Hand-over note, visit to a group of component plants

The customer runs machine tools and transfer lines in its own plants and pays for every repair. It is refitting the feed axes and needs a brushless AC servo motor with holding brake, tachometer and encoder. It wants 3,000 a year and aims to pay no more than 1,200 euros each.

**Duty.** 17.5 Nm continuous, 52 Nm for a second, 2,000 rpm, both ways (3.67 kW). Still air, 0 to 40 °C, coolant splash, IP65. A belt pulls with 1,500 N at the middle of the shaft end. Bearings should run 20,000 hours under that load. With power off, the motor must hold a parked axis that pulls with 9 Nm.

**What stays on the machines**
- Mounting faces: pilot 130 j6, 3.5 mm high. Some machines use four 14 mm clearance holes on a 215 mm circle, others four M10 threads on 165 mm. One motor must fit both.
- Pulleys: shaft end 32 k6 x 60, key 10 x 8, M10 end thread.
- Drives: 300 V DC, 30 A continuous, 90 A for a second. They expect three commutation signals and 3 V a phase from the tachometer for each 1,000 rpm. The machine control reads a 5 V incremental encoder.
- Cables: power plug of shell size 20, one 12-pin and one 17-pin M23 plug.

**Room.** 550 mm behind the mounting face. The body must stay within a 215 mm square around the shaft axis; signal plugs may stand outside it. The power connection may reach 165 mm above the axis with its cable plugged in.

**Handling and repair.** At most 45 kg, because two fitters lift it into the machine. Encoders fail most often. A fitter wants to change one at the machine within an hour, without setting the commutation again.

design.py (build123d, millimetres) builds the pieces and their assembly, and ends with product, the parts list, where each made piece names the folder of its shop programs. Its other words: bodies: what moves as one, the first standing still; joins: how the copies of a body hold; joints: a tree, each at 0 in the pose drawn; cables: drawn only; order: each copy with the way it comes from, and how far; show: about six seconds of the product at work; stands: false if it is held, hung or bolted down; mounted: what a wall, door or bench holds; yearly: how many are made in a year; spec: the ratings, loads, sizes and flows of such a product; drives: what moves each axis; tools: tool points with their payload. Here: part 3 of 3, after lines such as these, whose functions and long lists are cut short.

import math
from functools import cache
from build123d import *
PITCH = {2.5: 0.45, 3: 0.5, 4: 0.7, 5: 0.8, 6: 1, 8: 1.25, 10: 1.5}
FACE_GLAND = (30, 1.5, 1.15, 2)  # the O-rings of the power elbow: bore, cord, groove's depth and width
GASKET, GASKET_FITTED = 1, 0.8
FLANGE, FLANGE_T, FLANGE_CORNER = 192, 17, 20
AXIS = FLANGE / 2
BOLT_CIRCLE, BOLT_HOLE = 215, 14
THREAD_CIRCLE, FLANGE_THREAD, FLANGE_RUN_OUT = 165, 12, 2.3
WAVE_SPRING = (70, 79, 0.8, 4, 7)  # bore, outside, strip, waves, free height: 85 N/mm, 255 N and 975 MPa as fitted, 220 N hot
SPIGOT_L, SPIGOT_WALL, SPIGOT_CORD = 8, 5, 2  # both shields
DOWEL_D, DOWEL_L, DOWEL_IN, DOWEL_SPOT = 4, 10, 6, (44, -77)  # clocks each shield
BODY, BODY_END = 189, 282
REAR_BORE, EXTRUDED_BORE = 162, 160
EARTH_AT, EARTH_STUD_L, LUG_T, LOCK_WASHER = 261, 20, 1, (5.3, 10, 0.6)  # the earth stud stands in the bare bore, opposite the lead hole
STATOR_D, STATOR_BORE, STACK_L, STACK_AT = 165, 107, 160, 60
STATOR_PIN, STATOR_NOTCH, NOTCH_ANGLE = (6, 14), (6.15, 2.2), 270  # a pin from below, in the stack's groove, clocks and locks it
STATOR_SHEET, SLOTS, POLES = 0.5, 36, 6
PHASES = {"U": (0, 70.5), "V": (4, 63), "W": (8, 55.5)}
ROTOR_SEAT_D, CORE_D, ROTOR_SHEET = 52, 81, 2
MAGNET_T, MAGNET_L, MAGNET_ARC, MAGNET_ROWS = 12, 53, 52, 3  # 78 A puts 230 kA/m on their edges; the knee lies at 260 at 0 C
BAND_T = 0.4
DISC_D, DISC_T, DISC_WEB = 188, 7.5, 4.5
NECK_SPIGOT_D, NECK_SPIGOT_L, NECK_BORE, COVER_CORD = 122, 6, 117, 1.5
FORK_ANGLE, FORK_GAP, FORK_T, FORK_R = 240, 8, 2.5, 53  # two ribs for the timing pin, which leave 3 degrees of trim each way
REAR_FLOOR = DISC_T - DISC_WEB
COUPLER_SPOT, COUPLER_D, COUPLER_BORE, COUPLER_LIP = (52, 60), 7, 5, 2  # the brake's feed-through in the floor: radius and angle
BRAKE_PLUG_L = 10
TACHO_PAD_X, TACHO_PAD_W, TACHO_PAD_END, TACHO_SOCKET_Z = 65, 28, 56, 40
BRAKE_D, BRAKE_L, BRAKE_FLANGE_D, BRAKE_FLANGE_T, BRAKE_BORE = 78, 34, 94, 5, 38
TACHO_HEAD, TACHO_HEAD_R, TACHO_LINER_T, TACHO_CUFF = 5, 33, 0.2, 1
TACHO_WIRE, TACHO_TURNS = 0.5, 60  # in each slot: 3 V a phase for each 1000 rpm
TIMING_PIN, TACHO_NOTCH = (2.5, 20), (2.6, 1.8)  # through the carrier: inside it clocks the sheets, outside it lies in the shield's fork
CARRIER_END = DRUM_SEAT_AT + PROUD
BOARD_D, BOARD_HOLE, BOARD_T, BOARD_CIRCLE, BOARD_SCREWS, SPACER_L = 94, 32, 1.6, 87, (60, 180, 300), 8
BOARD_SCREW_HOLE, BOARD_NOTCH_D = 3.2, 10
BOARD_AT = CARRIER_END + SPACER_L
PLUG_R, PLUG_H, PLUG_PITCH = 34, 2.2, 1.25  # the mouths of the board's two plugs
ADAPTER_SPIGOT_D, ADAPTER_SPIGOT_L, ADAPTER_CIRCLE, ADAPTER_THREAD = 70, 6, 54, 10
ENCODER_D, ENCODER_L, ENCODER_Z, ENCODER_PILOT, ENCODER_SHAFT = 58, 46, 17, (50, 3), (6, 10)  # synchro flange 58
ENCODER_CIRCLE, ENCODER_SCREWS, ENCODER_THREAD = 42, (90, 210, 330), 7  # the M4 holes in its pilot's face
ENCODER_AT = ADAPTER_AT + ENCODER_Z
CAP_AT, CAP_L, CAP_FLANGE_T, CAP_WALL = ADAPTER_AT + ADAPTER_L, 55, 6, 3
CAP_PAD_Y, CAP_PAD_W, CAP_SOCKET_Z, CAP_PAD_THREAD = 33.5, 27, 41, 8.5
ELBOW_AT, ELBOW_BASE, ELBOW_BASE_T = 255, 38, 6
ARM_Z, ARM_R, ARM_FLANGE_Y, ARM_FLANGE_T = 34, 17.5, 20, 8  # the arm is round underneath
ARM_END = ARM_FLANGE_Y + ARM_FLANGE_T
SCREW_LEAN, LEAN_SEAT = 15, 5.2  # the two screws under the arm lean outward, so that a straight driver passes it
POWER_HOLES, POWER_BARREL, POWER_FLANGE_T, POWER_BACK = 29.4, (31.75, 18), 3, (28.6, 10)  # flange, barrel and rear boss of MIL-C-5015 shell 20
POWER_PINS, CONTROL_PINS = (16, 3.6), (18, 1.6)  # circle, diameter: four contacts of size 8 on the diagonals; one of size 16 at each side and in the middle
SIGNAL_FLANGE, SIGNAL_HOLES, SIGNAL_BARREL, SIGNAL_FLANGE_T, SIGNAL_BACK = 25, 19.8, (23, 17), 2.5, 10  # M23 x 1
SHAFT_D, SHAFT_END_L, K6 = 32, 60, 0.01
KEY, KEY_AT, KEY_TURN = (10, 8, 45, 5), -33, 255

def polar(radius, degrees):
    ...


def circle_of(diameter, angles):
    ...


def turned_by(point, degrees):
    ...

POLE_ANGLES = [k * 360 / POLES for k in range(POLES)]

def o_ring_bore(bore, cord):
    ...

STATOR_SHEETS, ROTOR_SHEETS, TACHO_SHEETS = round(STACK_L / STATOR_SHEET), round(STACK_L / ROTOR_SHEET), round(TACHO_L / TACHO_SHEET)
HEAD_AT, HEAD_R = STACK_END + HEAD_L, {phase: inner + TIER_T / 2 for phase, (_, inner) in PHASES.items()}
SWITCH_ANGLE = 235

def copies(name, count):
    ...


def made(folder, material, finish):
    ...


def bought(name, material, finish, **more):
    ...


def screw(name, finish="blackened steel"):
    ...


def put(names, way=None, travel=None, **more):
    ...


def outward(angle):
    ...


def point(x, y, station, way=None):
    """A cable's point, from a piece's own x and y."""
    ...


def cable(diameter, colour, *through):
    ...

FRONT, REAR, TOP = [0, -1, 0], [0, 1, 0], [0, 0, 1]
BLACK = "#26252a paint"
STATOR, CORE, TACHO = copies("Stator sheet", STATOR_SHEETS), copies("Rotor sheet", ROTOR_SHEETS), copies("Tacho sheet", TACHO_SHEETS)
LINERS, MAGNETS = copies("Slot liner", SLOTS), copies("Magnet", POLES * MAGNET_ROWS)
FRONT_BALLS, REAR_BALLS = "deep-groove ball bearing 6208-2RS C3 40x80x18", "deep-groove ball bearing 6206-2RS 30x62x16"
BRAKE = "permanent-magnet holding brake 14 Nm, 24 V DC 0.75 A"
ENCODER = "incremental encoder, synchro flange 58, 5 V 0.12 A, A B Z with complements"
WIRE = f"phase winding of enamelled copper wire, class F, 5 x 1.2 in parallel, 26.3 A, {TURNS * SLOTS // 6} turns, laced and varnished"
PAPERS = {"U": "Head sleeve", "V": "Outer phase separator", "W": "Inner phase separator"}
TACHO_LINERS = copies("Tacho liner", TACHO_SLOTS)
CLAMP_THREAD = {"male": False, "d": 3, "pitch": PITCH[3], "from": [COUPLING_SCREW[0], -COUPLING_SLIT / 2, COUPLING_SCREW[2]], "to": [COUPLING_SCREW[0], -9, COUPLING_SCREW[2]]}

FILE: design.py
AHEAD, ASTERN, UPWARD = (0, 0, -1), (0, 0, 1), (0, 1, 0)
PIN_Y, PIN_AT = BODY / 2 + ARM_Z, ELBOW_AT + ARM_END - POWER_BACK[1]
HEAVY, LIGHT = 3.5, 1.5  # FEP leads of 4 and 0.75 mm2
FORE, AFT, LAST = HEAD_AT + 4.5, HEAD_AT + 9, HEAD_AT + 14  # the three layers in which the leads lie behind the coil head
LOOP_R = (56, 78)  # the legs of a service loop, outside the stator's bore, through which the rotor goes in
PLUG_AT = BOARD_AT + BOARD_T + PLUG_H
BRAKE_PLUGS_AT = (BODY_END + REAR_FLOOR - COUPLER_LIP - BRAKE_PLUG_L, BODY_END + DISC_T + COUPLER_LIP + BRAKE_PLUG_L)


def along(radius, angle, station, sense):
    """A point on a lead that runs round the axis; sense 1 is toward larger angles."""
    return point(*polar(radius, angle), station, (*polar(sense, angle + 90), 0))


def service_loop(side, station):
    """Down one side of the chamber and up again: slack to wire the power socket outside the elbow."""
    (inner, outer), turn = LOOP_R, 90 - 90 * side
    apex = (side * (inner + outer) / 2, (inner - outer) / 2)
    return [
        along(outer, turn, station, -side), point(*apex, station, (-side, 0, 0)), along(inner, turn, station, side),
        along(inner + 3, turn + side * 35, station, side), point(side * 16, 61, station, (-side * 0.9, 0.45, 0))]


def up_the_elbow(x, station, contact, bend=11, circle=POWER_PINS[0]):
    """From under the housing's hole to a contact of the power socket, named by its angle; two leads share the middle one."""
    pin_x, pin_y = polar(circle / 2, contact) if contact is not None else (x, 0)
    y = PIN_Y + pin_y
    return [point(x, REAR_BORE / 2 - 1, station, UPWARD), point(pin_x, y - bend, station, UPWARD), point(pin_x, y, station + bend, ASTERN), point(pin_x, y, PIN_AT, ASTERN)]


def light_lead_up(side, contact):
    return up_the_elbow(side * 7.5, AFT, contact, 5, CONTROL_PINS[0]) if contact is not None else up_the_elbow(side * LIGHT / 2, AFT + 3, contact, 5)


def phase_lead(phase, colour, side, station, contact):
    start = 90 - side * 40
    return cable(HEAVY, colour, along(HEAD_R[phase], start, HEAD_AT, -side), *service_loop(side, station), *up_the_elbow(side * 2.2, station, contact))


def star_link(phase, start, end):
    middle = (HEAD_R[phase] + HEAD_R["V"]) / 2
    return cable(HEAVY, "black", along(HEAD_R[phase], start, HEAD_AT, 1), along(middle, (start + end) / 2, HEAD_AT + 2.5, 1), along(HEAD_R["V"], end, HEAD_AT, 1))


def brake_feed(k, colour, contact):
    """From the plug in the motor, in a loop that lets the rear shield stand 60 off, to the power socket."""
    (radius, angle), shift = COUPLER_SPOT, 1.8 * (k - 0.5)
    inner, outer = radius + shift, LOOP_R[1] - 5 - shift
    return cable(
        LIGHT, colour, point(*polar(inner, angle), BRAKE_PLUGS_AT[0], AHEAD), along(inner, angle - 8, LAST, -1), along(inner, 20, LAST, -1), along(inner, -10, LAST, -1),
        point(*polar((inner + outer) / 2, shift - 20), LAST, (*polar(1, -20), 0)), along(outer, -10, LAST, 1), along(outer, 30, LAST, 1), along(outer, 68, LAST, 1),
        *light_lead_up(1, contact))


def brake_lead(k, colour):
    """From the brake's coil to its plug in the neck."""
    (radius, angle), shift, bend = COUPLER_SPOT, 2.5 * (k - 0.5), 4.8
    turn, start, level = angle + shift, BRAKE_D / 2, BRAKE_PLUGS_AT[1] + 13
    out = (*polar(1, turn), 0)
    return cable(
        LIGHT, colour, point(*polar(start, turn), level - bend, out), point(*polar(start + bend, turn), level, ASTERN), point(*polar(start + 2 * bend, turn), level + bend, out),
        point(*polar(start + 3 * bend, turn), level, AHEAD), point(*polar(radius, turn), BRAKE_PLUGS_AT[1], AHEAD))


def switch_lead(k, contact):
    shift = 1.8 * (k - 0.5)
    radius = HEAD_R["V"] + shift
    return cable(
        LIGHT, "white", point(*turned_by((radius, -8), SWITCH_ANGLE), HEAD_AT + 1.75, (*polar(1, SWITCH_ANGLE - 90), 0)), along(radius, 205, LAST, -1), along(radius + 3, 160, LAST, -1),
        along(radius + 5, 112, LAST, -1), *light_lead_up(-1, contact))


def tacho_lead(x, colour):
    """From the winding's head, round the board's notch, into plug J2."""
    station, turn = CARRIER_END + 3, BOARD_D / 2 - BOARD_NOTCH_D / 2
    bend = (PLUG_AT - station) / 2
    return cable(
        1, colour, point(x, -TACHO_HEAD_R, station, (0, -1, 0)), point(x, -turn, station, (0, -1, 0)), point(x, -turn - bend, station + bend, ASTERN),
        point(x, -turn, PLUG_AT, UPWARD), point(x, -PLUG_R, PLUG_AT, UPWARD))


# Electrics. The drive, with its fuses, current and I2t limits, stop circuit, brake output and surge suppressor, stands in a cabinet.
# - Motor, 300 V bus, 26.3 A in two phases at a time (78 A for a second): three of the power socket's large contacts, three 4 mm2 leads, windings U, V, W, two star links.
# - Earth: the fourth large contact, which mates first and is bonded to the socket's shell, a 4 mm2 lead, the lug on the housing's bare bore, its toothed washer and nut.
#   Socket, elbow, housing and shields bear on each other with bare faces.
# - Brake, 24 V, 0.75 A: a small contact at the side and the middle one (0 V), two 0.75 mm2 leads, a keyed plug on each side of the coupler in the rear shield's floor.
# - Thermal switch, 24 V, 10 mA, draws the drive's trip input to 0 V: the other small contact and the middle one, two leads.
# - Hall board, 15 V, 60 mA: tacho socket (12 pins), nine-core harness, plug J1; it returns three Hall signals and the tachometer's phases and star.
# - Tachometer winding: its three phases and its star point, four leads to plug J2.
# - Encoder, 5 V, 0.12 A, from and to the machine's control: encoder socket (17 pins), ten-core lead with a loop to draw the socket out.
# Each coil end is brazed to its lead, sleeved and laced to the head, and so are the loops; the leads are drawn from the heads' faces
CABLES = [
    phase_lead("U", "black", 1, FORE, 45),
    phase_lead("V", "brown", -1, FORE, 135),
    phase_lead("W", "grey", 1, AFT, 315),
    cable(
        HEAVY, "#9bb52a", point(-15.7, 5.1 - REAR_BORE / 2, EARTH_AT, (-0.97, 0.26, 0)), *[along(76, angle, AFT, -1) for angle in (230, 190, 150)],
        point(-17, 64, AFT, (0.95, 0.3, 0)), *up_the_elbow(-2.2, AFT, 225)),
    star_link("U", 278, 310),
    star_link("W", 290, 325),
    brake_feed(0, "red", 0),
    brake_feed(1, "blue", None),
    brake_lead(0, "red"),
    brake_lead(1, "blue"),
    switch_lead(0, None),
    switch_lead(1, 180),
    *[tacho_lead(PLUG_PITCH * (k - 1.5), colour) for k, colour in enumerate(("red", "yellow", "blue", "black"))],
    cable(
        3.5, "grey", point(PLUG_R, 0, PLUG_AT, (1, 0, 0)), point(42, 0, PLUG_AT, (1, 0, 0)), point(54, 0, PLUG_AT - 12, AHEAD), point(44.5, 0, BODY_END + TACHO_SOCKET_Z + 11.3, AHEAD),
        point(TACHO_PAD_X + GASKET_FITTED - SIGNAL_BACK, 0, BODY_END + TACHO_SOCKET_Z, (1, 0, 0))),
    cable(
        4.5, "grey", point(19, 8, ENCODER_AT + ENCODER_L, ASTERN), point(17, -11, CAP_AT + CAP_SOCKET_Z - 7, (-0.3, -0.9, 0)), point(-12, -18, CAP_AT + CAP_SOCKET_Z - 2, (-0.7, 0.6, 0.1)),
        point(-12, 6, CAP_AT + CAP_SOCKET_Z, (0.9, 0.7, 0)), point(0, CAP_PAD_Y + GASKET_FITTED - SIGNAL_BACK, CAP_AT + CAP_SOCKET_Z, UPWARD)),
]

product = {
    "name": "AC servo motor, frame 112, with brake, tachometer and encoder",
    "yearly": 3000,  # estimate
    "pieces": {
        "Housing": made("housing", "aluminium 6063-T6", BLACK),
        "Front shield": made("front_shield", "aluminium A380", "aluminium"),
        "Rear shield": made("rear_shield", "aluminium A380", BLACK),
        "Tacho housing": made("tacho_housing", "aluminium A380", BLACK),
        "Encoder adapter": made("encoder_adapter", "aluminium 6061-T6", BLACK),
        "Encoder cap": made("encoder_cap", "aluminium A380", BLACK),
        "Power elbow": made("power_elbow", "aluminium A380", BLACK),
        "Rating plate": made("rating_plate", "aluminium 5052-H32", "#f2f2f6 paint"),
        "Shaft": made("shaft", "steel C45", "steel"),
        "Stator sheet": made("stator_sheet", "electrical steel M400-50A", "steel"),
        "Rotor sheet": made("rotor_sheet", "steel DC01", "steel"),

        "Rotor end plate": made("rotor_end_plate", "stainless steel 303", "stainless steel"),
        "Band ring": made("band_ring", "stainless steel 304", "stainless steel"),
        "Bearing retainer": made("bearing_retainer", "free-cutting steel 11SMnPb30", "blackened steel"),
        "Bearing sleeve": made("bearing_sleeve", "steel C45", "steel"),
        "Tacho carrier": made("tacho_carrier", "aluminium 6061-T6", "aluminium"),
        "Tacho sheet": made("tacho_sheet", "electrical steel M400-50A", "steel"),
        "Tacho clamp": made("tacho_clamp", "spring steel", "blackened steel"),
        "Tacho hub": made("tacho_hub", "free-cutting steel 11SMnPb30", "blackened steel"),
        "Hall board": made("hall_board", "FR4", "green"),
        # only wire, paper and tape are bought: the maker winds coils and band, and folds the liners
        **{f"Winding {phase}": bought(WIRE, "copper", "copper", grams=2120) for phase in PHASES},
        "Slot liner": bought("slot liner with wedge, aramid paper 0.25, class H", "card", "#e8dfc0 plastic", grams=2.2, flexible=True),
        **{name: bought(f"{name.lower()}, aramid paper 0.25, class H, 3 kV", "card", "#e8dfc0 plastic", grams=3, flexible=True) for name in PAPERS.values()},
        "Tacho liner": bought("slot liner, polyester film 0.2, class F", "PET", "white plastic", grams=0.08, flexible=True),
        "Thermal switch": bought("thermal switch 140 C in an insulating cap (2.5 kV), normally closed, 250 V 2.5 A", "PBT-GF30", "white plastic", grams=2),
        "Magnet": bought(f"ferrite segment magnet Y30H-2, R{CORE_D / 2} x {MAGNET_T} x {MAGNET_L}, {MAGNET_ARC} deg", "ferrite", "dark grey paint", grams=131),
        "Rotor band": bought(f"glass banding tape with epoxy resin, {BAND_T} mm wound", "glass fibre", "#c9b56a plastic", grams=46),
        "Tacho winding": bought(f"tachometer winding of enamelled copper wire {TACHO_WIRE}, {TACHO_TURNS} turns a slot, three phases in star, varnished", "copper", "copper", grams=90),
        "Tacho magnet": bought("ferrite ring magnet Y30, six radial poles, 44 x 34 x 20, with a flat in its bore", "ferrite", "dark grey paint", grams=60),
        "Front bearing outer": bought(FRONT_BALLS, "bearing steel 100Cr6", "steel", grams=265),
        "Front bearing inner": bought(FRONT_BALLS, "bearing steel 100Cr6", "steel", grams=105),
        "Rear bearing outer": bought(REAR_BALLS, "bearing steel 100Cr6", "steel", grams=140),
        "Rear bearing inner": bought(REAR_BALLS, "bearing steel 100Cr6", "steel", grams=60),
        "Shaft seal": bought("radial shaft seal DIN 3760 A 38x52x7 FKM", "rubber FKM", "#5e3434 rubber", grams=12),
        "Wave spring": bought("wave spring, gap type, {1} x {0} x {2}, {3} waves, free height {4}, 255 N at 4".format(*WAVE_SPRING), "spring steel", "blackened steel", grams=6.5, flexible=True),
        "Support ring": bought("support ring DIN 988 S 30x42x2.5", "spring steel", "steel", grams=13),
        "Rear circlip": bought("circlip DIN 471 30x1.5", "spring steel", "blackened steel", grams=3.3, flexible=True),
        "Brake circlip": bought("circlip DIN 471 25x1.2", "spring steel", "blackened steel", grams=1.9, flexible=True),
        "Brake body": bought(BRAKE, "steel", "zinc steel", grams=1050),
        "Brake armature": bought(BRAKE, "steel", "blackened steel", grams=330),
        "Brake shim": bought("shim ring DIN 988 25x35x0.5", "steel", "steel", grams=2),
        "Brake key": bought("parallel key DIN 6885 A 8x7x18", "steel C45", "steel", grams=7),
        "Rotor key": bought("parallel key DIN 6885 A 12x8x140", "steel C45", "steel", grams=103),
        "Output key": bought("parallel key DIN 6885 A 10x8x45", "steel C45", "steel", grams=27),
        "Encoder body": bought(ENCODER, "aluminium", "aluminium", grams=270, threads=[
            {"male": False, "d": 4, "pitch": PITCH[4], "from": [*p, -ENCODER_PILOT[1]], "to": [*p, ENCODER_THREAD - ENCODER_PILOT[1]]} for p in circle_of(ENCODER_CIRCLE, ENCODER_SCREWS)]),
        "Encoder shaft": bought(ENCODER, "stainless steel 304", "stainless steel", grams=6),
        "Motor coupling hub": bought("Oldham coupling hub, size 25, clamp type, blind bore 10", "aluminium", "aluminium", grams=12, threads=[CLAMP_THREAD]),
        "Encoder coupling hub": bought("Oldham coupling hub, size 25, clamp type, blind bore 6", "aluminium", "aluminium", grams=13, threads=[CLAMP_THREAD]),
        "Coupling disc": bought("Oldham coupling disc, size 25, PEEK, free of backlash, 140 C", "PEEK", "#b8a888 plastic", grams=3.6),
        "Power socket": bought(
            "servo power flange socket, shell 20 of MIL-C-5015, 4 crimp contacts size 8 for 4 to 6 mm2, 46 A, and 3 of size 16, 500 V, earth contact bonded to the shell, IP65",
            "aluminium", "nickel", grams=45),
        "Tacho socket": bought("M23 flange socket, 12 pins, keyed, 7.5 A, IP67", "brass", "nickel", grams=45),
        "Encoder socket": bought("M23 flange socket, 17 pins, keyed, 7 A, IP67", "brass", "nickel", grams=45),
        "Signal gasket": bought("flange gasket for M23 socket, NBR, 1 thick", "rubber NBR", "black rubber", grams=0.4),
        "Earth lug": bought("ring terminal DIN 46234 5-6, crimped", "copper", "tin", grams=2),
        "Earth washer": bought("toothed lock washer DIN 6798 A 5.3", "spring steel", "zinc steel", grams=0.3),  # drawn without teeth
        "Bonded seal": bought("bonded seal 4.1 x 7 x 1, steel ring with NBR lip", "steel", "zinc steel", grams=0.2),  # drawn as one ring
        "Brake coupler": bought("snap-in panel coupler, 2 poles, keyed, 60 V 3 A, 140 C, for a hole of 7", "PBT-GF30", "black plastic", grams=0.5),
        "Brake plug": bought("cable plug for the panel coupler, 2 poles, keyed and latching, 60 V 3 A", "PBT-GF30", "white plastic", grams=0.7),
        "Lead bush": bought("silicone tube 22 x 1.1, cut 14.5 long", "silicone", "black rubber", grams=1.4),
        "Board spacer": bought("spacer 3.2 x 5 x 8", "brass", "nickel", grams=0.8),
        "Drive rivet": bought("grooved drive rivet ISO 8746 2x5", "stainless steel 304", "stainless steel", grams=0.2),
        # all O-rings are greased
        "Elbow O-ring": screw("ORING {}x{}".format(*FACE_GLAND), "black rubber"),
        "Front O-ring": screw(f"ORING {o_ring_bore(STATOR_D, SPIGOT_CORD):g}x{SPIGOT_CORD}", "black rubber"),
        "Rear O-ring": screw(f"ORING {o_ring_bore(REAR_BORE, SPIGOT_CORD):g}x{SPIGOT_CORD}", "black rubber"),
        "Neck O-ring": screw(f"ORING {math.floor(o_ring_bore(NECK_SPIGOT_D, COVER_CORD))}x{COVER_CORD}", "black rubber"),  # stretched by 0.5
        "Adapter O-ring": screw(f"ORING {math.floor(o_ring_bore(ADAPTER_SPIGOT_D, COVER_CORD))}x{COVER_CORD}", "black rubber"),  # stretched by 0.5
        "Dowel": screw(f"ISO2338 {DOWEL_D}x{DOWEL_L}", "steel"),
        "Stator pin": screw("ISO2338 {}x{}".format(*STATOR_PIN), "steel"),
        "Timing pin": screw("ISO2338 {}x{}".format(*TIMING_PIN), "steel"),
        "Washer": screw("ISO7089 M6"),
        # screws are set with thread locker, which also seals the stator's pin and the earth stud;
        # the earth nut and the screws of elbow and power socket are fitted dry; only the threads stand as joins
        "Front screw": screw("ISO4762 M6x20"),
        "Rear screw": screw("ISO4762 M6x25"),
        "Retainer screw": screw("ISO4762 M4x25"),
        "Earth stud": screw(f"ISO4026 M5x{EARTH_STUD_L}", "zinc steel"),
        "Earth nut": screw("ISO4032 M5", "zinc steel"),
        "Brake screw": screw("ISO4762 M4x12"),
        "Clamp screw": screw("ISO4762 M4x10"),
        "Hub set screw": screw("ISO4026 M4x6"),
        "Coupling screw": screw("ISO4762 M3x10"),
        "Board screw": screw("ISO4762 M3x14", "zinc steel"),
        "Drum screw": screw("ISO4762 M4x12"),
        "Adapter screw": screw("ISO4762 M4x12"),
        "Cap screw": screw("ISO4762 M3x10"),
        "Encoder screw": screw("ISO4762 M4x20"),
        "Elbow screw": screw("ISO7045 M3x12"),
        "Power socket screw": screw("ISO7045 M3x8"),
        "Signal socket screw": screw("ISO7045 M2.5x8"),
    },
    "bodies": {
        "frame": ["Housing-1"],
        "rotor": [
            "Shaft-1", "Output key-1", "Rotor key-1", *CORE, *copies("Rotor end plate", 2), *MAGNETS, "Rotor band-1", *copies("Band ring", 2),
            "Front bearing inner-1", "Rear bearing inner-1", "Support ring-1", "Rear circlip-1", "Brake armature-1", *copies("Brake shim", 2), "Brake key-1", "Brake circlip-1",
            "Tacho hub-1", "Tacho magnet-1", "Hub set screw-1", "Motor coupling hub-1", "Coupling disc-1", "Encoder coupling hub-1", *copies("Coupling screw", 2), "Encoder shaft-1"],
    },
    "joins": [
        *[[sheet, "Housing-1", "press"] for sheet in STATOR],  # the bonded stack is shrunk in as one
        *[[a, b, "glue"] for stack in (STATOR, TACHO) for a, b in zip(stack, stack[1:])],  # bonding varnish
        *[[liner, STATOR[0], "glue"] for liner in LINERS],
        *[[f"Winding {phase}-1", LINERS[slot], "glue"] for phase, (slot, _) in PHASES.items()],
        *[[paper, f"Winding {phase}-1", "glue"] for phase, name in PAPERS.items() for paper in copies(name, 2)],
        ["Thermal switch-1", "Winding V-1", "glue"],
        *[[piece, "Shaft-1", "press"] for piece in (*CORE, *copies("Rotor end plate", 2), "Front bearing inner-1", "Rear bearing inner-1")],
        *[[key, "Shaft-1", "press"] for key in ("Output key-1", "Rotor key-1", "Brake key-1")],  # tapped into P9 seats, drawn size on size
        *[[magnet, CORE[(2 * (k // POLES) + 1) * ROTOR_SHEETS // (2 * MAGNET_ROWS)], "glue"] for k, magnet in enumerate(MAGNETS)],
        *[["Rotor band-1", under, "glue"] for under in (MAGNETS[0], *copies("Rotor end plate", 2))],  # wound on wet, and cured
        *[[ring, "Rotor band-1", "glue"] for ring in copies("Band ring", 2)],  # slid on before the resin cures
        *[[clip, "Shaft-1", "snap"] for clip in ("Rear circlip-1", "Brake circlip-1")],
        ["Shaft seal-1", "Front shield-1", "press"],
        ["Bearing sleeve-1", "Front shield-1", "press"],
        ["Brake coupler-1", "Rear shield-1", "snap"],
        *[[plug, "Brake coupler-1", "snap"] for plug in copies("Brake plug", 2)],
        ["Lead bush-1", "Housing-1", "press"],
        *[[pin, "Housing-1", "press"] for pin in (*copies("Dowel", 2), "Stator pin-1", *copies("Drive rivet", 2))],
        [TACHO[0], "Tacho carrier-1", "glue"],
        ["Timing pin-1", "Tacho carrier-1", "press"],
        *[[liner, TACHO[0], "glue"] for liner in TACHO_LINERS],
        ["Tacho winding-1", TACHO_LINERS[0], "glue"],
        ["Tacho magnet-1", "Tacho hub-1", "glue"],
        ["Motor coupling hub-1", "Shaft-1", "clamp"],
        ["Encoder coupling hub-1", "Encoder shaft-1", "clamp"],
    ],
    "joints": [{"name": "shaft", "type": "hinge", "on": "frame", "moves": "rotor", "at": [0, 0, AXIS], "axis": [0, 1, 0]}],
    "drives": [{"joint": "shaft", "by": ["Winding U-1", "Magnet-1"], "rated": 17.5, "peak": 52, "speed": 2000 * 6, "brake": True}],  # the peak is an estimate
    "tools": [{"on": "Shaft-1", "at": [0, -SHAFT_END_L / 2, AXIS], "payload_kg": 10}],  # a pulley or coupling; estimate
    "cables": CABLES,
    "order": [
        put("Housing-1"),
        {"group": "stator", "steps": [
            put(STATOR[0]),
            *[put(sheet, REAR, 1) for sheet in STATOR[1:]],
            put(LINERS, in_place="threaded"),  # pushed along the skewed slots, and closed after winding
            *[step for phase, paper in PAPERS.items() for step in (put(f"Winding {phase}-1", in_place="wound"), put(f"{paper}-1", FRONT, 30), put(f"{paper}-2", REAR, 30))],
            put("Thermal switch-1", REAR, 10)]},
        put("@stator", FRONT, 260),  # on a mandrel that is keyed to the stack's groove and the housing's dowel hole
        put("Stator pin-1", outward(NOTCH_ANGLE), 20),
        put("Dowel-1", FRONT, 15),
        put("Dowel-2", REAR, 15),
        # the power side is wired while the housing is open and empty; the earth nut's driver comes through the lead hole
        put("Earth stud-1", outward(270), 25),
        put("Earth lug-1", path=[[0, 0, 15], [0, 40, 0]]),
        put("Earth washer-1", TOP, 190),
        put("Earth nut-1", TOP, 190),
        put("Lead bush-1", TOP, 20),
        {"group": "elbow", "steps": [put("Power elbow-1"), put("Elbow O-ring-1", outward(270), 10)]},
        put("@elbow", TOP, 20),
        put(copies("Elbow screw", 2), TOP, 65),
        *[put(f"Elbow screw-{k}", [side * math.sin(math.radians(SCREW_LEAN)), 0, math.cos(math.radians(SCREW_LEAN))], 65) for k, side in ((3, 1), (4, -1))],
        put("Elbow O-ring-2", REAR, 10),
        put("Power socket-1", REAR, 20),
        put(copies("Power socket screw", 4), REAR, 30),
        {"group": "front end", "steps": [
            put("Front shield-1"),
            put("Bearing sleeve-1", REAR, 30),
            put("Wave spring-1", REAR, 30),
            put("Front O-ring-1", REAR, 25)]},
        put("@front end", FRONT, 30),
        put(copies("Washer", 4), FRONT, 15),
        put(copies("Front screw", 4), FRONT, 35),
        {"group": "rotor", "steps": [
            put("Shaft-1"),
            put("Rotor key-1", outward(KEY_TURN), 15),
            put("Rotor end plate-2", REAR, 170),
            *[put(sheet, FRONT, 290) for sheet in CORE[::-1]],
            put("Rotor end plate-1", FRONT, 130),
            *[put(magnet, outward(KEY_TURN + POLE_ANGLES[k % POLES]), 30) for k, magnet in enumerate(MAGNETS)],
            put("Rotor band-1", in_place="wound"),
            put("Band ring-1", FRONT, 20),
            put("Band ring-2", REAR, 20),
            # the rotor is cured, trued and balanced in two planes to G 2.5 before its bearings go on
            put(["Front bearing outer-1", "Front bearing inner-1"], FRONT, 100),
            {"group": "rear end", "steps": [
                put("Rear shield-1"),
                put(["Rear bearing outer-1", "Rear bearing inner-1"], FRONT, 25),
                put("Bearing retainer-1", FRONT, 15),
                put(copies("Retainer screw", 4), REAR, 100),
                put("Brake coupler-1", FRONT, 20),
                put("Brake plug-1", FRONT, 20),  # on its loop, while the shield is still 60 short of the housing
                put("Rear O-ring-1", FRONT, 25),
                put("Neck O-ring-1", REAR, 15)]},
            put("@rear end", REAR, 135),  # pressed by the inner ring, through the floor's hole
            put("Support ring-1", REAR, 105),
            put("Rear circlip-1", REAR, 105)]},
        put("@rotor", REAR, 350),
        put(copies("Washer", 8)[4:], REAR, 15),
        put(copies("Rear screw", 4), REAR, 35),
        put("Shaft seal-1", FRONT, 80),
        put("Brake shim-1", REAR, 85),
        put("Brake key-1", path=[[8 * v for v in outward(KEY_TURN)], [80 * v for v in REAR]]),
        put("Brake body-1", REAR, 105),
        put(copies("Brake screw", 4), REAR, 80),
        put("Brake plug-2", REAR, 70),
        put("Brake armature-1", REAR, 85),
        put("Brake shim-2", REAR, 60),
        put("Brake circlip-1", REAR, 60),
        put("Signal gasket-1", outward(0), 10),
        put("Tacho socket-1", outward(0), 25),
        put(copies("Signal socket screw", 4), outward(0), 30),
        {"group": "tacho stator", "steps": [
            put("Tacho carrier-1"),
            put("Timing pin-1", outward(FORK_ANGLE), 20),
            *[put(sheet, REAR, 15) for sheet in TACHO],
            put(TACHO_LINERS, REAR, 20),
            put("Tacho winding-1", in_place="wound")]},
        put("@tacho stator", REAR, 65),
        put(copies("Tacho clamp", 3), REAR, 15),
        put(copies("Clamp screw", 3), REAR, 20),
        {"group": "tacho rotor", "steps": [put("Tacho hub-1"), put("Tacho magnet-1", REAR, 35)]},
        put("@tacho rotor", REAR, 55),
        put("Hub set screw-1", outward(KEY_TURN), 15),
        put(copies("Board spacer", 3), REAR, 15),
        put("Hall board-1", REAR, 30),
        put(copies("Board screw", 3), REAR, 25),
        # with current from U to V holding the released rotor, the carrier is trimmed to the switching point and its clamps are tightened
        put("Motor coupling hub-1", REAR, 20),
        put("Coupling screw-1", TOP, 20),
        put("Coupling disc-1", REAR, 10),
        {"group": "encoder end", "steps": [
            put("Encoder adapter-1"),
            put("Adapter O-ring-1", FRONT, 10),
            put("Adapter O-ring-2", REAR, 10),
            {"group": "encoder", "steps": [
                put(["Encoder body-1", "Encoder shaft-1"]),
                put("Encoder coupling hub-1", FRONT, 15),
                put("Coupling screw-2", outward(0), 20)]},
            put("@encoder", REAR, 60),
            put(copies("Encoder screw", 3), FRONT, 30),
            put("Encoder cap-1", REAR, 30),
            put(copies("Cap screw", 4), FRONT, 55),
            put("Signal gasket-2", TOP, 15),
            put("Encoder socket-1", TOP, 30),
            put(copies("Signal socket screw", 8)[4:], TOP, 30),
            put("Tacho housing-1", FRONT, 15),
            put(copies("Adapter screw", 4), FRONT, 45)]},
        put("@encoder end", REAR, 60),  # with the encoder's tenon turned to the disc's slot
        put(copies("Bonded seal", 3), REAR, 35),
        put(copies("Drum screw", 3), REAR, 45),
        put("Rating plate-1", TOP, 10),
        put(copies("Drive rivet", 2), TOP, 12),
        put("Output key-1", outward(KEY_TURN), 15),
    ],
    "show": [
        {"move": {"shaft": 90}, "seconds": 0.8},
        {"move": {"shaft": 180}, "seconds": 0.8},
        {"move": {"shaft": 900}, "seconds": 2.2},
        {"move": {"shaft": 0}, "seconds": 2.2},
    ],
    "stands": False,
    "mounted": ["Front shield-1"],
    "spec": {
        "size": [FLANGE, SHAFT_END_L + CAP_AT + CAP_L, None],
        "grams": 38000,  # estimate
        "volts": 300,
        "watts": 3670,
        "ip": 65,
        "mates": [["Front shield-1", f"PCD {BOLT_CIRCLE}"], ["Front shield-1", f"PCD {THREAD_CIRCLE}"], ["Shaft-1", "M10"]],
        "loads": [{"on": "Shaft-1", "newtons": 1500, "way": [0, 0, -1], "at": [0, -SHAFT_END_L / 2, AXIS]}, {"joint": "shaft", "newton_metres": 52}],  # estimates
    },
}
